We build sample manipulators for ultra-high-vacuum chambers. We need a motorised, differentially pumped rotary platform that turns a manipulator on its chamber while the vacuum stays closed.

1. Turns endlessly both ways round a straight open bore, at least 90 mm clear.
2. Chamber and instrument each present a CF100 flange: 152 mm across, 20 mm thick, 16 plain holes for M8 on 130.3 mm, knife edge 115.3 mm. Our two faces lie at most 55 mm apart.
3. Bore pressure of 5 × 10⁻¹⁰ mbar or better at rest; a short rise while turning is accepted. Each site has a roughing line (0.5 l/s) and an ion pump (2 l/s), both ending in CF16 flanges with six plain M4 holes on 27 mm.
4. Carries a centred instrument of 180 kg standing on it.
5. Turns against 35 N m at 1.5 rpm, and holds its angle against that load without power.
6. Moves in steps of 0.01° or finer, loses less than 0.05° on reversing, and can be read by eye to 0.1°.
7. Is baked at 130 °C, standing still. Items that can't bear this may come off, but the vacuum stays closed and they go back without setting-up.
8. Runs from our two-phase stepper driver: 48 V, 2.8 A a phase, RS-422 encoder input, 5 V at 0.2 A. Its cables end in female M12 A-coded plugs, 4 and 8 poles.
9. Fits in 550 × 300 mm in plan and 125 mm in height, and weighs at most 14 kg. A person leaning on it with 200 N does no damage.
10. 60 a year. This is a premium product: function comes before cost.
11. The maker is a small vacuum machine shop. Its lathe has no tool for knife-edge flanks, and the volume pays for no special gear cutters.

---

**What the numbers ask**

1. The instrument weighs 180 × 9.81 = 1.8 kN. Air pressure on a seal 158 mm across adds π/4 × 158² × 0.101 = 2.0 kN. The bearing carries 3.8 kN.
2. The drive must overcome its own seals as well as the 35 N m. Three seals at 2.5 N/mm, with mean lip diameters of 118, 137 and 156 mm and a friction of 0.08, drag 18 N m. A dust seal adds about 5. The gear must therefore give 58 N m.

**Keeping air out of a turning joint**

3. Three face seals enclose two pumped spaces. Two seals with one roughed space are simpler, but the inner seal would then face about 10⁻² mbar. With the ion pump on a second space it faces an estimated 7 × 10⁻⁶ mbar, so some 1,400 times less gas enters the bore. An expected 10⁻¹⁰ mbar could otherwise rise to as much as 10⁻⁷.
4. The seals are graphite-filled PTFE with spring energisers, because they must slide dry and bear the bake. They are 3.6 mm high when free and 3.1 mm when fitted, a squeeze of 14%. Pinned aluminium rings locate them and leave 1.5 mm for growth.
5. Besides the bearing itself, two lengths set the 3.1 mm gap: a spacer 7 mm high and a rotor lip of 3.9 mm. The spacer is ground to suit each bearing.
6. Base, rotor and ports are 304L, which welds and bakes cleanly. The tapped holes in base and rotor are blind. Pump passages run midway between the bolts.

**Fitting it between two flanges**

7. The bearing lies outside the seals, in air, so its grease never meets the vacuum. Stacked between the flanges instead, its 8 mm and its 3 mm clamping lip would raise the face distance from 46 to 57 mm, over the limit.
8. It is a four-point thin-section bearing, 160 × 176 × 8, rated at 14 kN: a margin of 14 / 3.8 = 3.7. The rotor's seat is 0.08 mm under size, since the rotor outgrows the bearing in a bake.
9. The instrument's flange sits in a well 159 mm wide inside the worm wheel. Its bolt heads stay above the dial.

**Turning, and staying put**

10. A one-start worm drives a 96-tooth wheel. Its lead angle is atan(6.65 / (π × 25.4)) = 4.8°, so it locks itself at a mesh friction above 0.08. A spur pinion can be driven backwards; seal drag of 23 N m can't hold 35, so it would need a brake. With its motor upright, gearhead, adapter and motor would also stand 52.5 + 24.5 + 92 = 169 mm high. The worm's train lies flat beside the body.
11. The motor's full step is 1.8°, and microsteps give way under seal friction. The worm alone gives 1.8 / 96 = 0.019°, which is too coarse. A 3:1 planetary gearhead makes it 0.00625°.
12. At a mesh friction of 0.15 the worm is about 34% efficient and needs 58 / (96 × 0.34) = 1.8 N m. That is 0.6 N m at the motor before gearhead loss. The motor holds 1.9 N m.
13. The wheel is aluminium bronze and the worm nitrided steel. The wheel's teeth wrap the worm, which a stock hob can't cut, so they are milled in five axes.

**Coming off for a bake without setting-up**

14. Motor and wiring must come off. On a fixed seat, the worm's centre distance would have to return within 0.12 mm to hold 0.05°, wheel run-out included. Instead the whole drive swings on a post, and a spring holds the worm in both flanks.
15. The pivot lies on the pitch line, so worm thrust doesn't swing the drive. The spring has three active coils of 1.6 mm wire at 6.4 mm mean diameter; pressed 2.2 mm, it gives about 187 N. Through levers of 32 and 53 mm that is 113 N at the mesh, enough for 113 / tan 20° × 0.1016 = 31.5 N m.
16. Above that, the mesh screw's tip meets a lug after 0.06 mm and keeps the teeth engaged. The screw is simply tightened on its head.
17. The post is 15 mm, in 17-4PH. A 200 N push at the lid bends it with 200 × 0.306 = 61 N m, or 185 MPa; the steel yields at 725.

**Making 60 a year**

- Base and rotor: turned from forged rings, then milled. Knife-edge flanks are ball-milled in circles, which leaves a root radius of 0.5 mm.
- The port flanges stand above the seal land. Tubes are welded in first, the land is lapped, and the flanges follow.
- Rings, retainers and guard: turned from tube. Shaft, post, worm, bushes and mesh screw: turned; shaft and post are ground.
- Bracket, worm block, adapter and box: milled 6061, to save mass.
- Dial, vernier plate and lid: laser-cut sheet. The dial's bore is then turned to fit its hub, and the scale engraved about that bore.
- Bought: seals, bearings, coupling, gearhead, motor with encoder, M12 sockets, ball plunger and fasteners.

**Putting it together**

1. Weld the tubes to the base, grind and lap it, then weld on the port flanges and leak-test.
2. Pin the rings and lay the seals between them.
3. Add the spacer, then the rotor with its bearing and inner retainer; screw down the outer retainer.
4. Fit guard, wheel, dial and vernier.
5. Build the worm block, set it on the post with its circlip, and bolt the bracket to the base.
6. Run the gear in, face the mesh screw's tip to suit the wheel's high spot, and tighten the screw.
7. Fit coupling housing, coupling, and gearhead with motor.
8. Fit the box with its sockets, then board, plugs and lid.

**Check against the brief**

1. Endless turning, clear bore: met; no stop or wire limits the turn, and the bore is 101.6 mm, for 90 asked.
2. CF100 faces: met, 46 mm apart, where 55 are allowed. The threads are 13.5 mm deep, so bolts must be 30 mm long; longer ones bottom.
3. Pressure: to be tested; about 10⁻¹⁰ mbar expected. How far turning raises it, and for how long, is to be tested too.
4. 180 kg: met, with a bearing margin of 3.7 on the standing load; the mesh adds only about 0.6 kN sideways. The rotor hangs in the bearing by sixteen M3 and M4 screws, at about 0.24 kN each before prying. With it they carry 0.24 × (1 + 5.75 / 4.4) = 0.55 kN; an M3 in A2-70 yields at 2.3.
5. 35 N m at 1.5 rpm: to be tested, since the motor's torque at 432 rpm decides it. Holding: to be tested; it needs a mesh friction above 0.08.
6. Step: met, 0.00625° against 0.01°. Lost motion: about 0.02°, mostly from the post's 0.03 mm of play, while the teeth carry no more than 31 N m, which leaves 8 N m for the instrument. Above that the mesh adds about 0.04°, so at full load the 0.05° can be missed. The mesh spring must give more than 58 / 0.1016 × tan 20° × 53 / 32 = 344 N: 400 N also covers a seal friction of 0.12. Room in the worm block has to be found for it, with the same 2.2 mm of travel, which drops the worm in after a bake. Reading: to be tested. The vernier resolves 0.05°. A bore left as the laser cuts it would let the scale shift by 0.15 mm, or 0.08°, which with the vernier's 0.05° could miss the 0.1°. So the dial's bore is turned to fit its hub, and button-head screws hold it without centring it. Dial and wheel can then each shift by 0.02 mm, or 0.01°, which with the vernier makes 0.07°.
7. Bake: to be tested. The drive lifts off after one screw and a circlip. If the worm returns crest on crest, the screw head stops flush with the block, and the spring drops the worm in when the motor is jogged. The grease on the wheel and in the main bearing is baked each time; how many bakes it lasts is to be tested.
8. Driver and cables: the motor's ratings and the male M12 sockets of 4 and 8 pins match; the board's RS-422 line driver is to be tested. Encoder and line pairs take 0.06 + 3 × 0.03 = 0.15 A of the 0.2 A. The brief doesn't give the plugs' pin order, so the buyer has to be asked for it.
9. Size: met, at 470 × 254 × 83 mm, within 550 × 300 × 125. On sockets that point up, straight M12 plugs would stand 30 mm or more above them and pass the 125 mm. So the motor is bolted on a quarter turn round, with its box, and the sockets point inward over the plan, where the plugs and their cables have 109 + 55 = 164 mm. Mass: estimated at 12 kg of the 14 allowed, to be weighed. Leaning: the post holds; the whole drive is to be tested.
10. Cost: not costed.
11. Shop limits: met for the tools, since ball mills cut both knife edges and wheel, and no special cutter is needed. Whether the shop has a five-axis mill, or must buy that work in, is still to be settled with it.

One compromise remains: the worm overhangs its bearings, which loads its shaft in bending. At 58 N m on the wheel that is about 15 N m, or 90 MPa in 12 mm of the post's steel; fatigue at the worm pin's hole has to be worked out. It also runs open where the guard is cut away, so fingers and dirt can reach it. A cover on the worm block must enclose it there, except over the port flange below: the worm swings out 26.35 − 25.5 = 0.85 mm above it, too little for a wall. The cover's clearance to the port flanges has to be worked out, and the opening checked for fingers.

The model that follows has neither this cover nor the 400 N mesh spring yet. Both hold up its release: the cover because the worm can injure, the spring because the brief is missed without it.

design.py (build123d, millimetres) builds the pieces and their assembly, and ends with product, the parts list, where each made piece names the folder of its shop programs. Its other words: bodies: what moves as one, the first standing still; joins: how the copies of a body hold; joints: a tree, each at 0 in the pose drawn; after: joints that move first; holds_by: the pair that keeps a setting, or hand, or load; flexible: thin and springy; stops: copies that meet at the end of a range; couples: gears, screws, belts and cables; followers: pushed along until they touch; springs: their two ends; order: each copy with the way it comes from, and how far; show: about six seconds of the product at work; stands: false if it is held, hung or bolted down; mounted: what a wall, door or bench holds; carries: the load of its use; yearly: how many are made in a year; spec: the ratings, loads, sizes and flows of such a product; drives: what moves each axis; tools: tool points with their payload; unit: two parts of one bought reducer or screw; harnesses: wires and cables with their ends, holds and runs, cut to length. Part 1 of 3:

FILE: design.py
"""Differentially pumped rotary platform, CF100, with a worm drive and a stepper motor."""

import functools
from collections import namedtuple
from math import atan2, cos, degrees, hypot, pi, radians, sin, sqrt, tan

from build123d import *


Screw = namedtuple("Screw", "d length tapped", defaults=[None])  # thread diameter, length, depth of the thread in a blind hole
Bush = namedtuple("Bush", "bore d length flange_d flange_t")  # a flanged plain bearing; d and length are its shank's
Header = namedtuple("Header", "ref across up nets")  # an upright header on the junction board, with its nets from pin 1 onward

# ---- Standard faces, ISO 3669
CF100_CIRCLE, CF100_BOLTS = 130.3, 16
CF100_RECESS, CF100_KNIFE = 120.6, 115.3
CF100_BOLT = Screw(8, 30, 13.5)  # the user's, through a standard flange of 20; a longer one bottoms
CF16_D, CF16_T = 34, 7.5
CF16_CIRCLE, CF16_BOLTS, CF16_BOLT = 27, 6, 4
CF16_RECESS, CF16_KNIFE, CF16_GROOVE_ANGLE = 21.4, 18.3, 90
KNIFE_TIP, KNIFE_FLOOR, KNIFE_FLANK = 0.65, 1.2, 20
KNIFE_ROOT_R = 0.5  # between flank and wall, left by a ball mill
LEAK_GROOVE_W, LEAK_GROOVE_DEEP = 1.5, 1.3

# ---- Screws: anti-seize paste in stainless steel
INNER_RETAINER_SCREW, RETAINER_SCREW, JACK_SCREW = Screw(3, 8, 6), Screw(4, 14, 8), Screw(5, 10)
GUARD_SCREW, WHEEL_SCREW, DIAL_SCREW = Screw(3, 8, 6.5), Screw(4, 12, 7), Screw(3, 8, 7)
VERNIER_SCREW, PLATE_SCREW = Screw(4, 20), Screw(2, 6, 5)
BRACKET_SCREW, WORM_SCREW = Screw(8, 16, 13.5), Screw(3, 3)
COUPLING_SCREW, HUB_SCREW = Screw(4, 10), Screw(3, 8)
HOUSING_SCREW, GEARHEAD_SCREW = Screw(4, 12, 7.2), Screw(4, 12, 8)
ADAPTER_SCREW, MOTOR_SCREW = Screw(3, 12, 8), Screw(4, 12, 9)
BOX_SCREW, BOARD_SCREW, LID_SCREW = Screw(3, 16, 9), Screw(3, 6, 5.5), Screw(3, 8, 8)

# ---- Heads and holes, by thread diameter
PITCH = {2: 0.4, 2.5: 0.45, 3: 0.5, 4: 0.7, 5: 0.8, 6: 1, 8: 1.25, 10: 1.5}
TAP_DRILL = {2: 1.6, 2.5: 2.05, 3: 2.5, 4: 3.3, 5: 4.2, 6: 5, 8: 6.8, 10: 8.5}
CLEAR = {2: 2.4, 2.5: 2.9, 3: 3.4, 4: 4.5, 8: 8.4}
COUNTERBORE = {3: 6, 4: 8, 8: 14}
CAP_HEAD = {3: 5.5, 4: 7, 8: 13}
CAP_KEY = {3: 2.5, 4: 3, 8: 6}
SUNK_KEY = {2: 1.3, 2.5: 1.5, 3: 2}
SUNK_HEAD = 2.24  # ISO 10642, times the thread diameter
DRILL_POINT = 140
EDGE = 0.5  # chamfer of edges and lead-ins
SLIP = 0.04  # play of pilots and journals, taken off the shaft
SEAT_PLAY = 0.02  # the same at the worm's bore
FREE_PLAY = 0.2  # where countersunk screws centre a ring

# ---- Base and pump ports; _H is a height above the lower CF face
BORE = 101.6
BASE_D = 203
BASE_STEP_H, LAND_H = 17, 20  # seat of the outer retainer, and the lapped seal land
PORT_H, PORT_REACH = 8.5, 127
BOLT_STEP = 360 / CF100_BOLTS
INNER_PORT_ANGLE = -92
PORT_ANGLES = (INNER_PORT_ANGLE, INNER_PORT_ANGLE - BOLT_STEP)  # high vacuum, roughing
BASE_BOLT_ANGLE = INNER_PORT_ANGLE - BOLT_STEP / 2  # the pump passages run between the bolts
TUBE_D, TUBE_BORE = 14, 12
BASE_SOCKET, FLANGE_SOCKET = 3, 4.5  # depths of the tube's weld sockets
TUBE_L = PORT_REACH - CF16_T + FLANGE_SOCKET - BASE_D / 2 + BASE_SOCKET
PUMP_SLOT_L, PUMP_SLOT_W = 10, 4  # from each passage up to its ring space
PASSAGE_PAST = PUMP_SLOT_W / 2 + EDGE  # each passage is drilled this far past its slot's middle
FOOT = CF16_D / 2 - PORT_H  # the port flanges reach this far below the lower CF face

# ---- Seals, centring rings and pumped spaces
SEAL_BORES = (112, 131, 150)
SEAL_GAP = 3.1
SEAL_W, SEAL_ROOM = 4, 5.5  # in a bake the outer seal outgrows its ring by 0.8
SEAL_HEEL, SEAL_HEEL_T = 1.4, 2.9
SEAL_LIP_AT, SEAL_FREE_T = 2.8, 3.6  # squeezed 14%
ENERGISER_CORD, ENERGISER_LOAD = 2, 2.5  # newtons a millimetre: the three seals drag about 18 N m
RING_T, RING_W = 2, 4  # lower than the seals
RING_NOTCH_L, RING_NOTCH_R = 14, 2.5  # half the ring's width is cut away over its pump slot
RING_RADII = [bore / 2 + SEAL_ROOM + RING_W / 2 for bore in SEAL_BORES]
CHANNEL_W, CHANNEL_DEPTHS = 5, (4, 1.5)  # in the rotor, over each pumped space; the inner one passes 0.12 l/s each way round
CHANNEL_RADII = [(bore - CHANNEL_W) / 2 for bore in SEAL_BORES[1:]]
LINER_H, LINER_SLIT, LINER_SLIT_ANGLE = 33, 1.5, 136
LINER_WALL, LINER_PLAY, LINER_PIN_R = 1.5, 0.7, 54
RING_PIN_D, RING_PIN_L, RING_PIN_ANGLE = 2, 5, INNER_PORT_ANGLE + 90
RING_PIN_RADII = [LINER_PIN_R, *RING_RADII]
RING_PIN_DEEP = RING_PIN_L - RING_T + EDGE

# ---- Rotor, main bearing and retainers
TOP_H, NECK_D = 46, 142
ROTOR_TURN, ROTOR_GROOVE_ANGLE = 2, -2.5 * BOLT_STEP
ROTOR_H = LAND_H + SEAL_GAP
BEARING_BORE, BEARING_D, BEARING_W = 160, 176, 8  # thin section, four-point contact
BEARING_BALL, BEARING_BALLS = 4, 72
BEARING_H = 27
BEARING_PLAY = 0.08  # in a bake the rotor outgrows the bearing by 0.11; its C3 clearance takes the rest
BEARING_TOP_H = BEARING_H + BEARING_W
INNER_SHOULDER_D, OUTER_SHOULDER_D = 165, 171  # each touches one ring only
NIP = 0.2  # each retainer stands this far off its seat, so that it clamps even a bearing ring 0.12 under width
SHOULDER_H, RETAINER_H = BEARING_TOP_H - NIP, BASE_STEP_H + NIP
INNER_RETAINER_T, BEARING_SPACER_D = 3.5, 175.9
RETAINER_FLANGE_H, RETAINER_TOP_H, RETAINER_WALL_D = 29, 38, 183
RETAINER_CIRCLE, RETAINER_SCREWS = 192, 8
RETAINER_SCREW_SUNK = RETAINER_SCREW.d + EDGE
JACK_ANGLE = BASE_BOLT_ANGLE + 5 * BOLT_STEP
DUST_SEAL_BORE, DUST_SEAL_CORD = 175, 2
DUST_GROOVE_W, DUST_GROOVE_DEEP = 3, 1.25  # the ring, 60 Shore A and greased, is squeezed 12% and drags about 5 N m

# ---- Worm gear: 12 diametral pitch, one start, right hand, self-locking at 4.8 degrees of lead; greased with bakeable PFPE and MoS2
TEETH, LEAD, PRESSURE_ANGLE = 96, 6.65, 20
CENTRES, AXIS_H = 114.3, 41
THINNING = 0.02  # polished off the worm's thread, and taken up by the mesh spring
WHEEL_PITCH_D = TEETH * LEAD / pi
WHEEL_RIM_D, WHEEL_FACE, WHEEL_BEVEL, THROAT_R = 208, 14, 1.5, 11
FLANK_PAST, ROOT_ROUND = 0.15, 0.55  # the flanks run this far past the worm's crest, and the round root this much deeper
WHEEL_H = BEARING_TOP_H + INNER_RETAINER_T
WHEEL_RIM_BORE, WHEEL_HUB_D = 185, 192
WELL_D, WELL_H = 159, 45.5  # room for the mating CF100 flange
WHEEL_CIRCLE, WHEEL_SCREWS, WHEEL_COUNTERBORE = 151, 8, 7.4
WHEEL_SCREW_ANGLE = BOLT_STEP / 2
WHEEL_HOLE_ANGLE = 9.5  # from a tooth to the first screw
WHEEL_TURN = ROTOR_TURN + WHEEL_SCREW_ANGLE - WHEEL_HOLE_ANGLE
WORM_PITCH_D = 2 * CENTRES - WHEEL_PITCH_D
WORM_D, WORM_ROOT_D, WORM_HUB_D = 29.3, 20.4, 19
WORM_BORE = 12
WORM_X, WORM_L, WORM_COLLAR, WORM_FACE, WORM_SCREW_AT = -23.5, 52, 5, 29, 3
WORM_BEVEL = 2  # from hub to crest, so that the thread has no feather edge
WORM_PIN_AT, WORM_PIN_D, WORM_PIN_L, WORM_TURN = 36, 3, 18, 105

# ---- Dial, guard ring and vernier
DIAL_D, DIAL_BORE, DIAL_H, DIAL_T = 208, 161, 55.5, 2
DIAL_CIRCLE, DIAL_SCREWS, DIAL_HOLE_D, DIAL_HOLE_STEP = 182, 4, 2.5, 5
TICK_W, TICK_DEEP, DOT_D = 0.4, 0.3, 2.2
TICK_L, TEN_TICK_L, FIVE_TICK_L = 5, 7, 10
GUARD_D, GUARD_WALL, GUARD_H, GUARD_TOP_H = 219, 2, 21, 54.5
GUARD_LIP_T, GUARD_LIP_BORE = 3, 184
GUARD_SCREWS, GUARD_SCREW_ANGLE = 4, -24
GUARD_GAP_FROM, GUARD_GAP_TO = -103.5, -49
GUARD_NOTCH_TO, GUARD_NOTCH_H = -32, 36
GUARD_NOTCH_FROM = -42  # this leaves a leg under the wall's end
VERNIER_X, VERNIER_W, VERNIER_GAP = 130, 50, 0.5
VERNIER_R = DIAL_D / 2 + VERNIER_GAP
VERNIER_STEP, VERNIER_STEPS = 0.95, 10  # to each side of zero: it reads 0.05 degrees
VERNIER_TICK_L, VERNIER_FIVE_L, VERNIER_ZERO_L, VERNIER_DOT_R = 4.5, 9, 11, 117
PLATE_SCREW_IN, PLATE_SCREW_YS = 3.5, (-21.5, -15.5, 15.5, 21.5)
VERNIER_SCREW_Y, VERNIER_SCREW_H, VERNIER_SCREW_SUNK = 12, 26.5, 8

# ---- Drive bracket and pivot
BRACKET_T, BRACKET_LEFT, BRACKET_FRONT = 17.5, 18, -121.5
BRACKET_RIGHT, BRACKET_BACK, BRACKET_CORNER_R, BRACKET_FILLET = 92.5, -86, 7.5, 4.5
WING_R, WING_W = 112.5, 24
BRACKET_SCREW_ANGLES, BRACKET_SCREW_H, BRACKET_SCREW_R = (-72, -37), 8.5, 106
DOWEL_D, DOWEL_L, DOWEL_X, DOWEL_Y = 6, 20, 66, -67  # toward the motor, whose weight it bears
DOWEL_PRESS = 0.02  # the hole that holds a pin is reamed this much under size
PIVOT_X, PIVOT_Y, PIVOT_D = 53, -101.5, 15  # on the pitch line, so that the worm's thrust doesn't swing the carrier
POST_FOOT_D, POST_PRESS = 16, 0.04  # pressed through the bracket from below, and still tight in a bake
POST_COLLAR_D, POST_COLLAR_T, POST_RECESS_D = 19, 1.5, 20
POST_PLAY, CLIP_PLAY = 0.03, 0.15  # ground off its journal; from the upper bush to the circlip's groove
POST_END = 1.2
CLIP_GROOVE_D, CLIP_GROOVE_W = 14.3, 1.1  # DIN 471
CLIP_T, CLIP_B, CLIP_LUG, CLIP_LUG_W, CLIP_GAP, CLIP_HOLE, CLIP_TURN = 1, 2.2, 3.6, 3.4, 3.3, 1.7, 110
UPPER_BUSH = Bush(PIVOT_D, 17, 5, 24, 2.5)
LOWER_BUSH = Bush(PIVOT_D, UPPER_BUSH.d, 8, 19, 1)
BUSH_PRESS, BUSH_CLOSING, BUSH_EDGE = 0.04, 0.03, 0.3  # each bore is turned over size by what the press closes it

# ---- Worm block and mesh adjustment
BLOCK_LEFT, BLOCK_RIGHT, BLOCK_FRONT, BLOCK_BACK = 29, 94, -138.5, -86.5
FRONT_BEVEL_L, FRONT_BEVEL, BACK_BEVEL_L, BACK_BEVEL = 15, 5.5, 19, 10
BLOCK_H, BLOCK_TOP_H = BRACKET_T + LOWER_BUSH.flange_t, 66
BLOCK_RELIEF_R, BLOCK_ROOF_H = 104.7, 58.5  # room for wheel and dial
# The mesh screw, run in until its head seats, loads a spring against a lug on the bracket. Its 190 N hold the worm in both flanks and the
# bushes against the post, whatever the wheel's run-out and wear; above 31 N m the screw's tip meets the lug and keeps the teeth engaged.
# A head that stops flush with the block's front shows crest on crest: the spring drops the worm in as soon as the motor is jogged.
# With the screw backed off, the carrier swings out into a detent; there, with the circlip off, it lifts off its post for a bake.
MESH_SCREW_X, MESH_SCREW_H = 85, 22.5
MESH_MOUTH_D, MESH_MOUTH_DEEP = 10, 7
MESH_HEAD_D, MESH_HEAD_T = 9, 5
MESH_KEY, MESH_KEY_DEEP, MESH_KEY_PILOT = 4, 2.5, 4.1
MESH_SCREW_D, MESH_RELIEF_D, MESH_RELIEF_W, MESH_TIP_D = 6, 4.6, 1.5, 3.9
MESH_GAP = 0.06  # the tip is faced to suit, so that it just clears the lug at the wheel's high spot
MESH_SWING, MESH_TURNS = 6, 6  # degrees of the block out of mesh, and turns of the screw that free it
SPRING_D, SPRING_WIRE, SPRING_COILS, SPRING_L, SPRING_FREE_L = 8, 1.6, 3, 10.5, 12.7
SHIM_BORE, SHIM_T = 4, 1  # the spring's seat on the screw, DIN 988
LUG_X, LUG_FRONT, LUG_W, LUG_T, LUG_H = 81, -104.5, 16, 6, 25.7
LUG_ROOM_L, LUG_ROOM_H, ROOM_R = 11, 26.1, 2.5
SPRING_ROOM_W, SPRING_ROOM_L, SPRING_ROOM_Y, SPRING_ROOM_H = 11, 18.4, -113.3, 26.8  # between the housing's lower screws
PLUNGER_D, PLUNGER_L, PLUNGER_BALL, PLUNGER_STROKE, PLUNGER_SLOT_W, PLUNGER_SLOT_DEEP = 10, 19, 6, 2, 1.6, 2
PLUNGER_Y, PLUNGER_GAP, DIMPLE_D = -90, 0.3, 4.8  # its nose stands that far under the block

# ---- Worm shaft: a needle bearing beside the worm lets it grow, and a preloaded back-to-back pair takes the thrust without end play
NEEDLE_D, NEEDLE_W, NEEDLE_RACE_D, NEEDLE_RACE_W, NEEDLE_PRESS = 24, 13, 16, 14, 0.03  # NA 4901 2RS
PAIR_BORE, PAIR_D, PAIR_W, PAIR_BALL, PAIR_BALLS = 10, 26, 8, 4.76, 9  # two 7000 A
PAIR_PROUD, SHAFT_ROOM_D = 2, 21  # the pair stands out as the coupling housing's pilot
NUT_X = BLOCK_RIGHT + PAIR_PROUD
PAIR_X = NUT_X - PAIR_W
NUT_PITCH, NUT_AF, NUT_T, SHAFT_THREAD_L = 0.75, 16, 5, 7  # M10 x 0.75
SHAFT_RELIEF_D, SHAFT_RELIEF_W = 8.8, 1.5
SHAFT_END_D, SHAFT_END_X = 8, 115.5
SHAFT_D, SHAFT_WAIST_D, SHAFT_WAIST_R = 14, 10, 8  # the waist passes the pivot post

# ---- Coupling, gearhead and adapter
HOUSING_D, HOUSING_L, HOUSING_WALL = 42, 53.5, 6
HOUSING_NUT_BORE = 22
WINDOW_W, WINDOW_L, WINDOW_R, WINDOW_ANGLES = 20, HOUSING_L - 2 * HOUSING_WALL, 6.5, (45, 135)
COUPLING_X, COUPLING_D, COUPLING_L, COUPLING_HUB = 106, 25, 30, 9.5
COUPLING_SLITS, COUPLING_SLIT_W, COUPLING_WEB = 6, 0.7, 3
CLAMP_SLIT, CLAMP_SEAT, COUPLING_SCREW_OFF = 1, 2, 7.7  # clamp hubs of coupling and gearhead
GEARHEAD_X = BLOCK_RIGHT + HOUSING_L
GEARHEAD_D, GEARHEAD_L, GEARHEAD_FLANGE_L, GEARHEAD_PLUG_AT = 40, 52.5, 10, 48.5
GEARHEAD_RATIO = 3
GEARHEAD_PILOT_D, GEARHEAD_PILOT_L = 26, 2  # at both ends
GEARHEAD_CIRCLE, GEARHEAD_SCREWS, GEARHEAD_SCREW_ANGLE = 34, 4, WINDOW_ANGLES[0]  # at both ends
GEARHEAD_SHAFT_D, GEARHEAD_SHAFT_L, GEARHEAD_SPLIT = 10, 22, 35
HUB_D, HUB_FROM, HUB_TO = 22, 2.5, 20  # the gearhead's clamp hub, in the adapter
ADAPTER_X = GEARHEAD_X + GEARHEAD_L
ADAPTER_W, ADAPTER_L, ADAPTER_CORNER = 60, 24.5, 3
ADAPTER_SCREW_SEAT, ADAPTER_RECESS = 6, 2
KEY_HOLE_D, KEY_HOLE_AT, KEY_HOLE_OFF = 6, 15, 6.5

# ---- Stepper motor, NEMA 23, with an encoder under its rear cover
MOTOR_X = ADAPTER_X + ADAPTER_L
MOTOR_TURN = -90  # with its box, so that the sockets point inward over the plan, where the plugs have room
MOTOR_W, MOTOR_HOLES, MOTOR_HOLE_D, MOTOR_CORNER = 56.4, 47.14, 5.1, 3
MOTOR_NOTCH, MOTOR_NOTCH_R, MOTOR_EDGE_R = 9.5, 4.5, 1.5
MOTOR_FLANGE_T, FRONT_CAP_L, STATOR_L, REAR_CAP_L, ENCODER_L = 5, 11, 54, 11, 16
MOTOR_L = FRONT_CAP_L + STATOR_L + REAR_CAP_L + ENCODER_L
PRY_SLOT_W, PRY_SLOT_L, PRY_SLOT_AT = 8, 2.5, 16
MOTOR_PILOT_D, MOTOR_PILOT_L, MOTOR_SHAFT_D, MOTOR_SHAFT_L = 38.1, 1.6, 8, 21
MOTOR_FLAT, MOTOR_FLAT_L = 0.5, 15
OUTLET_D, OUTLET_L = 18, 9  # a neck that grips the leads and brings them into the box
MOTOR_OUTLET, ENCODER_OUTLET = (-1, 2.5), (1, -3)  # where each set of leads leaves the neck

# ---- Connection box; across and up are measured from the motor's axis, before the quarter turn that points up inward
SPACER_D, SPACER_BORE, SPACER_L = 6, 3.2, 5
WASHER_D, WASHER_T = 7, 0.5  # ISO 7089
SPACER_SPOTS = [(-16, 25), (16, 25), (-25, -16), (25, -16)]
BOX_X = MOTOR_X + MOTOR_L + WASHER_T + SPACER_L
BOX_W, BOX_TALL, BOX_L, BOX_UP, BOX_CORNER = 66, 73, 34.5, 10.5, 1
BOX_WALL, BOX_FLOOR, BOX_FILLET, BOX_LUG_R = 3, 4, 4.5, 3.5
LID_T, LID_NOTCH_W, LID_NOTCH_DEEP, LID_NOTCH_UP = 2, 4, 3, 20.5
LID_SCREW_ACROSS, LID_SCREW_UP = 59, 28
BOSS_D, BOSS_L = 7, 4  # under the board, low enough for the wires to bend between plugs and lid
BOARD_X = BOX_X + BOX_FLOOR + BOSS_L
BOARD_W, BOARD_TALL, BOARD_T, BOARD_UP, BOARD_CORNER = 51, 38, 1.6, 5, 2
BOARD_WINDOW, BOARD_HOLE = 13, 3.2  # the plugs of motor and encoder pass the window
BOARD_SCREW_ACROSS, BOARD_SCREW_UP = 28, 27
TIE_SLOT_L, TIE_SLOT_W, TIE_BRIDGE = 5, 2, 4.5  # a tie 2.5 wide goes round the bridge between each slot and the board's edge
SOCKET_X, SOCKET_OFF = 338, 15.5
SOCKET_THREAD, SOCKET_HOLE, SOCKET_NECK = 16, 16.2, 7.5
SOCKET_NUT_AF, SOCKET_NUT_T = 19, 3  # fitted from within, with the nut outside, where a spanner reaches it
# Both sockets are M12, A-coded, to IEC 61076-2-101, and have pins, so that the driver's live cables end in shrouded contacts.
SOCKET_MATE, SOCKET_FACE, SOCKET_BORE, SOCKET_CORE, SOCKET_DEEP, SOCKET_PIN_L = 12, 15.5, 10.2, 8.4, 9, 6
SOCKET_FLANGE_D, SOCKET_FLANGE_T, SOCKET_TAIL, SOCKET_CUP, SOCKET_PANEL = 20, 3, 9, 4, 2
MOTOR_PINS = [(1.77, 1.77), (-1.77, 1.77), (-1.77, -1.77), (1.77, -1.77)]  # from pin 1 onward; the key lies between 1 and 2
ENCODER_PINS = [(1.2, 2.48), (-1.2, 2.48), (-2.68, 0.6), (-2.14, -1.72), (0, -2.75), (2.14, -1.72), (2.68, 0.6), (0, 0)]  # the same
CAP_D, CAP_T, CAP_SKIRT = 17.5, 7, 2.3
CAP_DEEP = 5.5
STRAP_W, STRAP_T, STRAP_FOLD, STRAP_REACH, STRAP_ANGLE, STRAP_EYE_D = 4, 1, 4.8, 15.5, 200, 19

# ---- Wiring: motor current on the front half of the board, the encoder on the back half; each socket is wired pin for pin to its header
PHASE_AMPS, SUPPLY_AMPS, ENCODER_AMPS, PAIR_AMPS, LOGIC_AMPS = 2.8, 0.2, 0.06, 0.03, 0.001
PHASES = ("PHASE_A1", "PHASE_A2", "PHASE_B1", "PHASE_B2")
POWER_HEADER, MOTOR_HEADER = Header("J1", -12, 0, PHASES), Header("J2", -12, 10, PHASES)  # Nano-Fit 2x2, latching, 250 V, 6 A
SIGNAL_HEADER = Header("J3", 13.5, 5, ("GND", "VIN", "A_P", "A_N", "B_P", "B_N", "I_P", "I_N"))  # JST GH, latching, 50 V, 1 A
ENCODER_HEADER = Header("J4", 4.5, -10.3, ("+5V", "A", "B", "I", "GND"))  # the same
CUPS_UP = BOX_UP + BOX_TALL / 2 - BOX_WALL - SOCKET_TAIL - SOCKET_CUP
MOTOR_LEADS_L, ENCODER_LEADS_L = 60, 50  # free lengths: drawn straight, both plugs stand well out of the open box
PIGTAIL_D, PIGTAIL_TO_TIE, PIGTAIL_FROM_TIE = 3, 28, 50
# Each bundle lies in a service loop of its own, away from the box's rim: across, up, and height over the board
MOTOR_LOOP = [(*MOTOR_OUTLET, 2), (-1, 9, 8), (-1, 21, 9), (-7, 26, 14), (MOTOR_HEADER.across, 18, 19)]
ENCODER_LOOP = [(*ENCODER_OUTLET, 6), (-1, -9, 12), (1, -17, 15), (6, -14, 18)]
POWER_LOOP = [(-21, -7, 3), (-17, -14, 11), (-13, -6, 20)]
SIGNAL_LOOP = [(21, -5, 3), (18, -10, 11), (15, -2, 17)]

UP, DOWN = (Align.CENTER, Align.CENTER, Align.MIN), (Align.CENTER, Align.CENTER, Align.MAX)
OUTWARD = (Align.MIN, Align.CENTER)
FLIP = Location((0, 0, 0), (180, 0, 0))


# ---- Places


def polar(radius, angle):
    return radius * cos(radians(angle)), radius * sin(radians(angle))


def circle_of(diameter, count, start=0):
    return [Location(polar(diameter / 2, start + 360 * k / count)) for k in range(count)]


def corners(across, up):
    return [Location((x * across / 2, y * up / 2)) for y in (-1, 1) for x in (-1, 1)]


def radial(radius, angle, z):
    """A place on a round wall: z points outward, y up."""
    return Location((0, 0, z), (0, 0, angle)) * Plane.YZ.offset(radius).location


def frontal(x, y, z):
    """A place on a front face: z points to -y, y up."""
    return Location((x, y, z), (90, 0, 0))


def level(height, turn=0):
    """A place on the bore's axis."""
    return Location((0, 0, FOOT + height), (0, 0, turn))


def in_line(x, turn=0):
    """A place on the worm's axis: z points to +x, y up."""
    return Location((x, -CENTRES, FOOT + AXIS_H)) * Plane.YZ.location * Location((0, 0, 0), (0, 0, turn))


def on_pivot(height, turn=0):
    return Location((PIVOT_X, PIVOT_Y, FOOT + height), (0, 0, turn))


GEARHEAD_SPOTS = circle_of(GEARHEAD_CIRCLE, GEARHEAD_SCREWS, GEARHEAD_SCREW_ANGLE)


# ---- Shared features


def half_section(*points):
    """The sketch of a turned piece through points (radius, z)."""
    with BuildSketch(Plane.XZ) as section:
        with BuildLine():
            Polyline(*points, close=True)
        make_face()
    return section.sketch


def sector(radius, start, end, z):
    with BuildSketch(Plane.XY.offset(z)) as wedge:
        Polygon((0, 0), polar(radius, start), polar(radius, end), align=None)
    return wedge.sketch


def knife_edge(recess, knife, face, way):
    """The section of a CF gasket recess in the face at z = face, which looks up (way 1) or down (-1)."""
    slope = tan(radians(KNIFE_FLANK))
    depths = [(0, 0), (recess / 2, 0), (recess / 2, KNIFE_TIP + slope * (recess - knife) / 2), (knife / 2, KNIFE_TIP),
              (knife / 2 - slope * (KNIFE_FLOOR - KNIFE_TIP), KNIFE_FLOOR), (0, KNIFE_FLOOR)]
    with BuildSketch(Plane.XZ) as section:
        with BuildLine():
            Polyline(*[(radius, face - way * depth) for radius, depth in depths], close=True)
        make_face()
        fillet(section.vertices().sort_by_distance((recess / 2, face - way * KNIFE_FLOOR))[0], KNIFE_ROOT_R)
    return section.sketch


@functools.cache
def drilled(d, depth):
    """A blind hole with its drill point, down from z = 0."""
    with BuildPart() as hole:
        revolve(half_section((0, 0), (d / 2, 0), (d / 2, -depth), (0, -depth - d / 2 / tan(radians(DRILL_POINT / 2)))), Axis.Z)
    return hole.part


@functools.cache
def tapped(screw):
    """A blind tapped hole, drilled two pitches deeper than its thread."""
    with BuildPart() as hole:
        Cylinder(screw.d / 2, screw.tapped, align=DOWN)
        add(drilled(TAP_DRILL[screw.d], screw.tapped + 2 * PITCH[screw.d]))
    return hole.part


@functools.cache
def bored(d, depth):
    """A seat with its lead-in, down from z = 0."""
    with BuildPart() as seat:
        revolve(half_section((0, 0), (d / 2 + EDGE, 0), (d / 2, -EDGE), (d / 2, -depth), (0, -depth)), Axis.Z)
    return seat.part


def countersunk(screw):
    return {"radius": CLEAR[screw.d] / 2, "counter_sink_radius": SUNK_HEAD * screw.d / 2, "counter_sink_angle": 90}


def counterbored(screw, depth):
    return {"radius": CLEAR[screw.d] / 2, "counter_bore_radius": COUNTERBORE[screw.d] / 2, "counter_bore_depth": depth}


def plain_ring(outside, bore, length):
    with BuildPart() as ring:
        Cylinder(outside / 2, length, align=UP)
        Hole(bore / 2)
    return ring.part


# ---- Vacuum body


def make_base():
    """The fixed flange: a tapped CF100 face below, the seal land above, a pump passage to each ring space."""
    rim, spigot = BASE_D / 2, (BEARING_D - SLIP) / 2
    with BuildPart() as base:
        revolve(half_section((BORE / 2, 0), (rim - EDGE, 0), (rim, EDGE), (rim, BASE_STEP_H - EDGE), (rim - EDGE, BASE_STEP_H),
                             (spigot, BASE_STEP_H), (spigot, LAND_H - EDGE), (spigot - EDGE, LAND_H), (BORE / 2, LAND_H)), Axis.Z)
        revolve(knife_edge(CF100_RECESS, CF100_KNIFE, 0, -1), Axis.Z, mode=Mode.SUBTRACT)
        with Locations(*[spot * FLIP for spot in circle_of(CF100_CIRCLE, CF100_BOLTS, BASE_BOLT_ANGLE)]):
            add(tapped(CF100_BOLT), mode=Mode.SUBTRACT)
        with BuildSketch():  # leak-check grooves
            with PolarLocations(CF100_RECESS / 2 - EDGE, 2, RING_PIN_ANGLE):
                Rectangle(rim, LEAK_GROOVE_W, align=OUTWARD)
        extrude(amount=LEAK_GROOVE_DEEP, mode=Mode.SUBTRACT)
        for angle, space in zip(PORT_ANGLES, CHANNEL_RADII):  # pump passages
            with Locations(radial(rim, angle, PORT_H)):
                Cylinder(TUBE_D / 2, BASE_SOCKET, align=DOWN, mode=Mode.SUBTRACT)
                add(drilled(TUBE_BORE, rim - space + PASSAGE_PAST), mode=Mode.SUBTRACT)
            with BuildSketch(Plane.XY.offset(PORT_H)):
                with Locations(polar(space, angle)):
                    SlotOverall(PUMP_SLOT_L, PUMP_SLOT_W, rotation=angle + 90)
            extrude(amount=LAND_H, mode=Mode.SUBTRACT)
        with Locations((0, 0, LAND_H)):  # pins of the centring rings
            with Locations(*[spot for radius in RING_PIN_RADII for spot in circle_of(2 * radius, 2, RING_PIN_ANGLE)]):
                add(drilled(RING_PIN_D, RING_PIN_DEEP), mode=Mode.SUBTRACT)
        with Locations((0, 0, BASE_STEP_H)):  # screws of the outer retainer
            with PolarLocations(RETAINER_CIRCLE / 2, RETAINER_SCREWS, BASE_BOLT_ANGLE):
                add(tapped(RETAINER_SCREW), mode=Mode.SUBTRACT)
        with Locations(*[radial(rim, angle, BRACKET_SCREW_H) for angle in BRACKET_SCREW_ANGLES]):  # drive bracket
            add(tapped(BRACKET_SCREW), mode=Mode.SUBTRACT)
        with Locations(frontal(DOWEL_X, DOWEL_Y - DOWEL_L, BRACKET_SCREW_H)):
            add(drilled(DOWEL_D - DOWEL_PRESS, DOWEL_L + EDGE), mode=Mode.SUBTRACT)
    return base.part


def make_port_tube():
    return plain_ring(TUBE_D, TUBE_BORE, TUBE_L)


def make_port_flange():
    """CF16, tapped, since the worm leaves no room for nuts."""
    with BuildPart() as flange:
        Cylinder(CF16_D / 2, CF16_T, align=UP)
        chamfer(flange.edges().filter_by(GeomType.CIRCLE), EDGE)
        Hole(TUBE_BORE / 2)
        Cylinder(TUBE_D / 2, FLANGE_SOCKET, align=UP, mode=Mode.SUBTRACT)
        revolve(knife_edge(CF16_RECESS, CF16_KNIFE, CF16_T, 1), Axis.Z, mode=Mode.SUBTRACT)
        with PolarLocations(CF16_CIRCLE / 2, CF16_BOLTS):
            Hole(CF16_BOLT / 2)
        with BuildSketch(Plane.XY.offset(CF16_T)):  # leak-check grooves
            with PolarLocations(CF16_RECESS / 2 - EDGE, 2, CF16_GROOVE_ANGLE):
                Rectangle(CF16_D / 2, LEAK_GROOVE_W, align=OUTWARD)
        extrude(amount=-LEAK_GROOVE_DEEP, mode=Mode.SUBTRACT)
    return flange.part


def make_rotor():
    """The turning flange: its lapped seal face on z = 0, a tapped CF100 face above."""
    lip, seat, neck = INNER_SHOULDER_D / 2, (BEARING_BORE - BEARING_PLAY) / 2, (NECK_D - SLIP) / 2
    ledge, top = BEARING_H - ROTOR_H, TOP_H - ROTOR_H
    shoulder = SHOULDER_H - ROTOR_H
    with BuildPart() as rotor:
        revolve(half_section((BORE / 2, 0), (lip - EDGE, 0), (lip, EDGE), (lip, ledge), (seat, ledge), (seat, shoulder - EDGE),
                             (seat - EDGE, shoulder), (neck, shoulder), (neck, top - EDGE), (neck - EDGE, top), (BORE / 2, top)), Axis.Z)
        revolve(knife_edge(CF100_RECESS, CF100_KNIFE, top, 1), Axis.Z, mode=Mode.SUBTRACT)
        for radius, depth in zip(CHANNEL_RADII, CHANNEL_DEPTHS):  # pumping channels
            add(plain_ring(2 * radius + CHANNEL_W, 2 * radius - CHANNEL_W, depth), mode=Mode.SUBTRACT)
        Cylinder(BORE / 2 + LINER_WALL + LINER_PLAY, LINER_H + LINER_PLAY - ROTOR_H, align=UP, mode=Mode.SUBTRACT)
        with Locations((0, 0, top)):
            with PolarLocations(CF100_CIRCLE / 2, CF100_BOLTS):
                add(tapped(CF100_BOLT), mode=Mode.SUBTRACT)
        with BuildSketch(Plane.XY.offset(top)):  # leak-check grooves
            with PolarLocations(CF100_RECESS / 2 - EDGE, 2, ROTOR_GROOVE_ANGLE):
                Rectangle(neck, LEAK_GROOVE_W, align=OUTWARD)
        extrude(amount=-LEAK_GROOVE_DEEP, mode=Mode.SUBTRACT)
        with Locations((0, 0, shoulder)):  # screws of wheel and inner retainer
            with PolarLocations(WHEEL_CIRCLE / 2, WHEEL_SCREWS, WHEEL_SCREW_ANGLE):
                add(tapped(WHEEL_SCREW), mode=Mode.SUBTRACT)
            with PolarLocations(WHEEL_CIRCLE / 2, WHEEL_SCREWS, -WHEEL_SCREW_ANGLE):
                add(tapped(INNER_RETAINER_SCREW), mode=Mode.SUBTRACT)
    return rotor.part


# ---- Seals


def make_seal_jacket(bore):
    """A face seal of graphite-filled PTFE, open toward the higher pressure outside; its lips are drawn at their free height."""
    upper = [(0, SEAL_HEEL_T / 2), (SEAL_HEEL, SEAL_HEEL_T / 2), (SEAL_LIP_AT, SEAL_FREE_T / 2), (SEAL_W, SEAL_HEEL_T / 2),
             (SEAL_W, ENERGISER_CORD / 2), (SEAL_HEEL, ENERGISER_CORD / 2)]
    outline = upper + [(across, -z) for across, z in reversed(upper)]
    with BuildPart() as jacket:
        revolve(half_section(*[(bore / 2 + across, z) for across, z in outline]), Axis.Z)
    return jacket.part


def make_energiser(bore):
    """A canted coil spring that spreads the lips, drawn as its envelope."""
    with BuildPart() as energiser:
        Torus(bore / 2 + SEAL_HEEL + ENERGISER_CORD / 2, ENERGISER_CORD / 2)
    return energiser.part


def make_bore_liner():
    """The innermost centring ring. Its sleeve keeps dirt out of the seal gap, and the slit vents the room behind it."""
    sleeve, foot, tall = BORE / 2 + LINER_WALL, (SEAL_BORES[0] - SLIP) / 2, LINER_H - LAND_H
    with BuildPart() as liner:
        revolve(half_section((BORE / 2, 0), (foot, 0), (foot, RING_T), (sleeve, RING_T), (sleeve, tall), (BORE / 2, tall)), Axis.Z)
        with BuildSketch():
            with PolarLocations(RING_PIN_RADII[0], 2, RING_PIN_ANGLE):
                Circle(RING_PIN_D / 2)
            Rectangle(BORE, LINER_SLIT, rotation=LINER_SLIT_ANGLE, align=OUTWARD)
        extrude(amount=tall, mode=Mode.SUBTRACT)
    return liner.part


def ring_notch(radius, angle):
    with BuildSketch() as notch:
        with PolarLocations(radius, 1, angle):
            RectangleRounded(2 * RING_W, RING_NOTCH_L, RING_NOTCH_R, align=(Align.MAX, Align.CENTER))
    return notch.sketch


def make_centring_ring(radius, notch_angle=None):
    """A closed ring that bears the air's push on the seal round it; the outer one keeps the bearing's grease off the seals."""
    with BuildPart() as ring:
        with BuildSketch():
            Circle(radius + (RING_W - SLIP) / 2)
            Circle(radius - RING_W / 2, mode=Mode.SUBTRACT)
            with PolarLocations(radius, 2, RING_PIN_ANGLE):
                Circle(RING_PIN_D / 2, mode=Mode.SUBTRACT)
        extrude(amount=RING_T)
        if notch_angle is not None:
            extrude(ring_notch(radius, notch_angle), RING_T, mode=Mode.SUBTRACT)
    return ring.part


def make_dust_seal():
    with BuildPart() as seal:
        Torus((DUST_SEAL_BORE + DUST_SEAL_CORD) / 2, DUST_SEAL_CORD / 2)
    return seal.part


# ---- Main bearing and its retainers

BALL_CIRCLE = (BEARING_BORE + BEARING_D) / 2


def make_main_bearing_ring(bore, outside):
    with BuildPart() as ring:
        with BuildSketch(Plane.XZ) as section:
            with Locations(((bore + outside) / 4, BEARING_W / 2)):
                Rectangle((outside - bore) / 2, BEARING_W)
            chamfer(section.vertices(), 0.04 * BEARING_W)
            with Locations((BALL_CIRCLE / 2, BEARING_W / 2)):
                Circle(0.52 * BEARING_BALL, mode=Mode.SUBTRACT)
        revolve(axis=Axis.Z)
    return ring.part


def make_main_bearing_balls():
    with BuildPart() as balls:
        with BuildSketch(Plane.XZ):  # the snap-over cage
            with Locations((BALL_CIRCLE / 2, BEARING_W / 2 + 0.2 * BEARING_BALL)):
                Rectangle(0.35 * BEARING_BALL, 0.8 * BEARING_BALL)
        revolve(axis=Axis.Z)
        with Locations((0, 0, BEARING_W / 2)):
            with PolarLocations(BALL_CIRCLE / 2, BEARING_BALLS):
                Sphere(BEARING_BALL / 2)
    return balls.part


def make_bearing_spacer():
    """It carries the bearing's outer ring on the seal land, and is ground to suit that bearing, to set the seal gap."""
    return plain_ring(BEARING_SPACER_D, OUTER_SHOULDER_D, BEARING_H - LAND_H)


def make_inner_retainer():
    """It clamps the inner ring, clocked true on the rotor, so that the wheel comes off with the bearing left tight."""
    with BuildPart() as retainer:
        Cylinder(INNER_SHOULDER_D / 2, INNER_RETAINER_T, align=UP)
        Hole((NECK_D + FREE_PLAY) / 2)
        with Locations((0, 0, INNER_RETAINER_T)):
            with PolarLocations(WHEEL_CIRCLE / 2, WHEEL_SCREWS, WHEEL_SCREW_ANGLE):
                Hole(CLEAR[WHEEL_SCREW.d] / 2)
            with PolarLocations(WHEEL_CIRCLE / 2, WHEEL_SCREWS, -WHEEL_SCREW_ANGLE):
                CounterSinkHole(**countersunk(INNER_RETAINER_SCREW))
    return retainer.part


def make_outer_retainer():
    """The bearing's housing: one bore takes the base's spigot, the spacer and the outer ring."""
    rim, wall, seat, lip = BASE_D / 2, RETAINER_WALL_D / 2, BEARING_D / 2, OUTER_SHOULDER_D / 2
    flange, under, top = (height - RETAINER_H for height in (RETAINER_FLANGE_H, BEARING_TOP_H, RETAINER_TOP_H))
    with BuildPart() as retainer:
        revolve(half_section((seat + EDGE, 0), (rim - EDGE, 0), (rim, EDGE), (rim, flange - EDGE), (rim - EDGE, flange), (wall, flange),
                             (wall, top - EDGE), (wall - EDGE, top), (lip, top), (lip, under), (seat, under), (seat, EDGE)), Axis.Z)
        with Locations((0, 0, flange)):
            with PolarLocations(RETAINER_CIRCLE / 2, RETAINER_SCREWS, BASE_BOLT_ANGLE):
                CounterBoreHole(**counterbored(RETAINER_SCREW, RETAINER_SCREW_SUNK))
            with PolarLocations(RETAINER_CIRCLE / 2, 2, JACK_ANGLE):  # tapped, jacking screws
                Hole(JACK_SCREW.d / 2)
            with PolarLocations(RETAINER_CIRCLE / 2, GUARD_SCREWS, GUARD_SCREW_ANGLE):
                add(tapped(GUARD_SCREW), mode=Mode.SUBTRACT)
    return retainer.part


# ---- Wheel, dial, guard ring and vernier


def wheel_flank(x, z, side):
    """The place on a flank of the gap on +x that the worm's thread touches at that x and z, as the two roll together."""
    inward, lean = CENTRES - x, side * tan(radians(PRESSURE_ANGLE))
    radius = hypot(inward, z)
    along = LEAD * (atan2(z, inward) / (2 * pi) + side / 4) - lean * (radius - WORM_PITCH_D / 2)
    slope = LEAD * z / (2 * pi * radius**2) + lean * inward / radius
    touch = (WHEEL_PITCH_D / 2 - x) / slope  # there the flank's normal passes through the pitch line
    return Vector(x, touch).rotate(Axis.Z, degrees(2 * (along - touch) / WHEEL_PITCH_D))


def tooth_gap():
    """The room that the worm's thread sweeps: flanks and root wrap the worm, which bears on lines across the face."""
    with BuildPart() as gap:
        for z in (k * (WHEEL_FACE / 2 + EDGE) / 2 for k in range(-2, 3)):
            foot, tip = CENTRES - sqrt((WORM_D / 2 + FLANK_PAST) ** 2 - z**2), WHEEL_RIM_D / 2
            left, right = ([wheel_flank(x, z, side) for x in (foot, (foot + tip) / 2, tip)] for side in (1, -1))
            with BuildSketch(Plane.XY.offset(z)):
                with BuildLine():
                    ThreePointArc(*left)
                    ThreePointArc(left[0], (left[0] + right[0]) / 2 - (ROOT_ROUND, 0), right[0])
                    ThreePointArc(*right)
                    Line(right[-1], left[-1])
                make_face()
        loft()
    return gap.part


def make_worm_wheel(toothed=True):
    """Its teeth lie about z = 0, and are run in on their own worm; the web sits on the inner retainer, and the hub carries the dial."""
    web, floor, seat = (height - AXIS_H for height in (WHEEL_H, WELL_H, DIAL_H))
    half, top = WHEEL_FACE / 2, seat + DIAL_T
    rim, hub, spigot, well, bore = (d / 2 for d in (WHEEL_RIM_D, WHEEL_HUB_D, DIAL_BORE - SLIP, WELL_D, NECK_D))
    with BuildPart() as wheel:
        revolve(half_section((WHEEL_RIM_BORE / 2, -half), (rim - WHEEL_BEVEL, -half), (rim, WHEEL_BEVEL - half), (rim, half - WHEEL_BEVEL),
                             (rim - WHEEL_BEVEL, half), (hub, half), (hub, seat), (spigot, seat), (spigot, top), (well + EDGE, top),
                             (well, top - EDGE), (well, floor), (bore, floor), (bore, web + EDGE), (bore + EDGE, web),
                             (WHEEL_RIM_BORE / 2, web)), Axis.Z)
        with BuildSketch(Plane.XZ):  # throat, and groove of the dust seal
            with Locations((CENTRES, 0)):
                Circle(THROAT_R)
            with Locations(((DUST_SEAL_BORE + DUST_SEAL_CORD) / 2, web)):
                Rectangle(DUST_GROOVE_W, 2 * DUST_GROOVE_DEEP)
        revolve(axis=Axis.Z, mode=Mode.SUBTRACT)
        with Locations((0, 0, floor)):
            with PolarLocations(WHEEL_CIRCLE / 2, WHEEL_SCREWS, WHEEL_HOLE_ANGLE):
                CounterBoreHole(CLEAR[WHEEL_SCREW.d] / 2, WHEEL_COUNTERBORE / 2, WHEEL_SCREW.d)
        with Locations((0, 0, seat)):
            with PolarLocations(DIAL_CIRCLE / 2, DIAL_SCREWS, WHEEL_HOLE_ANGLE):
                add(tapped(DIAL_SCREW), mode=Mode.SUBTRACT)
        if toothed:
            with PolarLocations(0, TEETH, 180 / TEETH):
                add(tooth_gap(), mode=Mode.SUBTRACT)
    return wheel.part


# The length of the tick at each angle, and the angles of the dial's holes and the vernier's end dots.
DIAL_TICKS = {angle: TICK_L if angle % 5 else FIVE_TICK_L if angle % 10 else TEN_TICK_L for angle in range(360)}
DIAL_HOLES = [angle for angle in range(0, 360, DIAL_HOLE_STEP) if angle % (360 / DIAL_SCREWS)]
VERNIER_TICKS = {k * VERNIER_STEP: VERNIER_TICK_L if k % 5 else VERNIER_FIVE_L if k else VERNIER_ZERO_L for k in range(-VERNIER_STEPS, VERNIER_STEPS + 1)}
VERNIER_DOTS = [min(VERNIER_TICKS), max(VERNIER_TICKS)]


def make_dial():
    """A tick for each degree, and a hole at every fifth where no screw stands."""
    with BuildPart() as dial:
        Cylinder(DIAL_D / 2, DIAL_T, align=UP, rotation=(0, 0, 0.5))
        Hole(DIAL_BORE / 2)
        with Locations((0, 0, DIAL_T)):
            with PolarLocations(DIAL_CIRCLE / 2, DIAL_SCREWS):
                Hole(CLEAR[DIAL_SCREW.d] / 2)
            with Locations(*[polar(DIAL_CIRCLE / 2, angle) for angle in DIAL_HOLES]):
                Hole(DIAL_HOLE_D / 2)
        with BuildSketch(Plane.XY.offset(DIAL_T)):
            for length in (TEN_TICK_L, FIVE_TICK_L, TICK_L):
                with Locations(*[Location(polar(DIAL_D / 2, angle), angle) for angle in DIAL_TICKS if DIAL_TICKS[angle] == length]):
                    Rectangle(2 * length, TICK_W)
        extrude(amount=-TICK_DEEP, mode=Mode.SUBTRACT)
    return dial.part

def make_guard_ring():
    """A wall round the wheel's teeth that hangs on the outer retainer by its lip, cut away for the worm and over the drive bracket."""
    rim, wall, foot = GUARD_D / 2, GUARD_D / 2 - GUARD_WALL, (BASE_D + FREE_PLAY) / 2
    lip, top = RETAINER_FLANGE_H - GUARD_H, GUARD_TOP_H - GUARD_H
    with BuildPart() as guard:
        revolve(half_section((foot + EDGE, 0), (rim - EDGE, 0), (rim, EDGE), (rim, top - EDGE), (rim - EDGE, top), (wall, top),
                             (wall, lip + GUARD_LIP_T), (GUARD_LIP_BORE / 2, lip + GUARD_LIP_T), (GUARD_LIP_BORE / 2, lip),
                             (foot, lip), (foot, EDGE)), Axis.Z)
        extrude(sector(GUARD_D, GUARD_GAP_FROM, GUARD_GAP_TO, 0), top, mode=Mode.SUBTRACT)
        extrude(sector(GUARD_D, GUARD_NOTCH_FROM, GUARD_NOTCH_TO, 0), GUARD_NOTCH_H - GUARD_H, mode=Mode.SUBTRACT)
        with Locations((0, 0, lip + GUARD_LIP_T)):
            with PolarLocations(RETAINER_CIRCLE / 2, GUARD_SCREWS, GUARD_SCREW_ANGLE):
                CounterSinkHole(**countersunk(GUARD_SCREW))
        with Locations(radial(rim, 0, VERNIER_SCREW_H - GUARD_H)):  # tapped, vernier block
            with GridLocations(2 * VERNIER_SCREW_Y, 0, 2, 1):
                Cylinder(VERNIER_SCREW.d / 2, rim / 2, align=DOWN, mode=Mode.SUBTRACT)
    return guard.part


def vernier_outline(radius):
    """From the outer edge on x = 0 inward to a circle about the bore."""
    with BuildSketch() as outline:
        Rectangle(VERNIER_X, VERNIER_W, align=(Align.MAX, Align.CENTER))
        with Locations((-VERNIER_X, 0)):
            Circle(radius, mode=Mode.SUBTRACT)
    return outline.sketch


def make_vernier_block():
    tall = DIAL_H - GUARD_H
    with BuildPart() as block:
        extrude(vernier_outline(GUARD_D / 2), tall)
        with Locations(*[(-PLATE_SCREW_IN, y, tall) for y in PLATE_SCREW_YS]):
            add(tapped(PLATE_SCREW), mode=Mode.SUBTRACT)
        with Locations(Plane.YZ):  # screws into the guard ring
            with Locations(*[(side * VERNIER_SCREW_Y, VERNIER_SCREW_H - GUARD_H) for side in (-1, 1)]):
                CounterBoreHole(**counterbored(VERNIER_SCREW, VERNIER_SCREW_SUNK))
    return block.part


def make_vernier_plate():
    with BuildPart() as plate:
        extrude(vernier_outline(VERNIER_R), DIAL_T)
        with Locations(*[(-PLATE_SCREW_IN, y, DIAL_T) for y in PLATE_SCREW_YS]):
            CounterSinkHole(**countersunk(PLATE_SCREW))
        with BuildSketch(Plane((-VERNIER_X, 0, DIAL_T))):
            for angle, length in VERNIER_TICKS.items():
                with PolarLocations(VERNIER_R, 1, angle):
                    Rectangle(2 * length, TICK_W)
            with Locations(*[polar(VERNIER_DOT_R, angle) for angle in VERNIER_DOTS]):
                Circle(DOT_D / 2)
        extrude(amount=-TICK_DEEP, mode=Mode.SUBTRACT)
    return plate.part


# ---- Worm carrier; bracket and block have their origin on the pivot's axis

FROM_PIVOT = Location((-PIVOT_X, -PIVOT_Y, 0))
SWUNG = Rotation(0, 0, -MESH_SWING)  # where the frame lies for the block when it is out of mesh
LUG_SPOT = FROM_PIVOT * Location((LUG_X, LUG_FRONT))
PLUNGER_SPOT = FROM_PIVOT * Location((MESH_SCREW_X, PLUNGER_Y))
MESH_SEAT_Y = BLOCK_FRONT + MESH_MOUTH_DEEP
MESH_THREAD_L = LUG_FRONT - SPRING_L - SHIM_T - MESH_SEAT_Y


def make_drive_bracket():
    """A saddle on the base's rim that carries the pivot post, the mesh spring's lug and the detent."""
    wing = [Vector(r, side * WING_W / 2).rotate(Axis.Z, BRACKET_SCREW_ANGLES[1]) for r, side in ((WING_R, -1), (WING_R, 1), (WING_R / 2, 1))]
    with BuildPart() as bracket:
        with BuildSketch(FROM_PIVOT) as plan:
            Polygon((BRACKET_LEFT, 0), (BRACKET_LEFT, BRACKET_FRONT), (BRACKET_RIGHT, BRACKET_FRONT), (BRACKET_RIGHT, BRACKET_BACK), *wing, align=None)
            fillet(plan.vertices().sort_by_distance((BRACKET_RIGHT, BRACKET_FRONT))[0], BRACKET_CORNER_R)
            fillet(plan.vertices().sort_by_distance(wing[0])[0], BRACKET_FILLET)
            Circle(BASE_D / 2, mode=Mode.SUBTRACT)
        extrude(amount=BRACKET_T)
        with Locations(LUG_SPOT):
            Box(LUG_W, LUG_T, LUG_H, align=(Align.CENTER, Align.MIN, Align.MIN))
        with Locations(FLIP):
            CounterBoreHole(POST_FOOT_D / 2, POST_RECESS_D / 2, POST_COLLAR_T)
        with Locations(PLUNGER_SPOT):  # tapped
            Hole(PLUNGER_D / 2)
        with Locations(*[FROM_PIVOT * radial(BRACKET_SCREW_R, angle, BRACKET_SCREW_H) for angle in BRACKET_SCREW_ANGLES]):
            Hole(CLEAR[BRACKET_SCREW.d] / 2)
            Cylinder(COUNTERBORE[BRACKET_SCREW.d] / 2, WING_R, align=UP, mode=Mode.SUBTRACT)
        with Locations(FROM_PIVOT * frontal(DOWEL_X, DOWEL_Y, BRACKET_SCREW_H) * FLIP):
            add(drilled(DOWEL_D, DOWEL_L + 1), mode=Mode.SUBTRACT)
    return bracket.part


def make_pivot_post():
    """The bracket's top lies on z = 0; the post is pressed in up to its collar."""
    collar, foot, journal = POST_COLLAR_D / 2, (POST_FOOT_D + POST_PRESS) / 2, (PIVOT_D - POST_PLAY) / 2
    seat, groove = POST_COLLAR_T - BRACKET_T, BLOCK_TOP_H - BRACKET_T + UPPER_BUSH.flange_t + CLIP_PLAY
    top = groove + CLIP_GROOVE_W + POST_END
    with BuildPart() as post:
        revolve(half_section((0, -BRACKET_T), (collar, -BRACKET_T), (collar, seat), (foot, seat), (foot, -2 * EDGE), (journal, 0),
                             (journal, groove), (CLIP_GROOVE_D / 2, groove), (CLIP_GROOVE_D / 2, groove + CLIP_GROOVE_W),
                             (journal, groove + CLIP_GROOVE_W), (journal, top - EDGE), (journal - EDGE, top), (0, top)), Axis.Z)
    return post.part


def make_pivot_bush(size):
    """Its flange seats on z = 0; the shank below is pressed into the worm block."""
    bore, outside, flange = (size.bore + BUSH_CLOSING) / 2, (size.d + BUSH_PRESS) / 2, size.flange_d / 2
    with BuildPart() as bush:
        revolve(half_section((bore + BUSH_EDGE, -size.length), (outside - BUSH_EDGE, -size.length), (outside, BUSH_EDGE - size.length),
                             (outside, 0), (flange, 0), (flange, size.flange_t - EDGE), (flange - EDGE, size.flange_t),
                             (bore + BUSH_EDGE, size.flange_t), (bore, size.flange_t - BUSH_EDGE), (bore, BUSH_EDGE - size.length)), Axis.Z)
    return bush.part


def make_circlip():
    inner, across = CLIP_GROOVE_D / 2, (CLIP_GAP + CLIP_LUG_W) / 2
    down = sqrt((inner + CLIP_LUG - CLIP_HOLE) ** 2 - across**2)
    with BuildPart() as clip:
        with BuildSketch() as flat:
            with Locations((0, 0.2 * CLIP_B)):
                Circle(inner + 0.8 * CLIP_B)
            with Locations((-across, -0.6 * inner), (across, -0.6 * inner)):
                Rectangle(CLIP_LUG_W, inner + CLIP_LUG, align=(Align.CENTER, Align.MAX))
            Circle(inner + CLIP_LUG, mode=Mode.INTERSECT)
            Circle(inner, mode=Mode.SUBTRACT)
            Rectangle(CLIP_GAP, inner + 2 * CLIP_LUG, align=(Align.CENTER, Align.MAX), mode=Mode.SUBTRACT)
            fillet(flat.vertices(), 0.15 * CLIP_B)
            with Locations((-across, -down), (across, -down)):
                Circle(CLIP_HOLE / 2, mode=Mode.SUBTRACT)
        extrude(amount=CLIP_T)
    return clip.part


def lug_room():
    """Its front wall ends the swing out of mesh."""
    with BuildSketch(SWUNG * LUG_SPOT) as room:
        RectangleRounded(LUG_W + 2 * ROOM_R, LUG_ROOM_L, ROOM_R, align=(Align.CENTER, Align.MIN))
    return room.sketch


def spring_room():
    with BuildSketch(FROM_PIVOT * Location((MESH_SCREW_X, SPRING_ROOM_Y))) as room:
        RectangleRounded(SPRING_ROOM_W, SPRING_ROOM_L, ROOM_R)
    return room.sketch
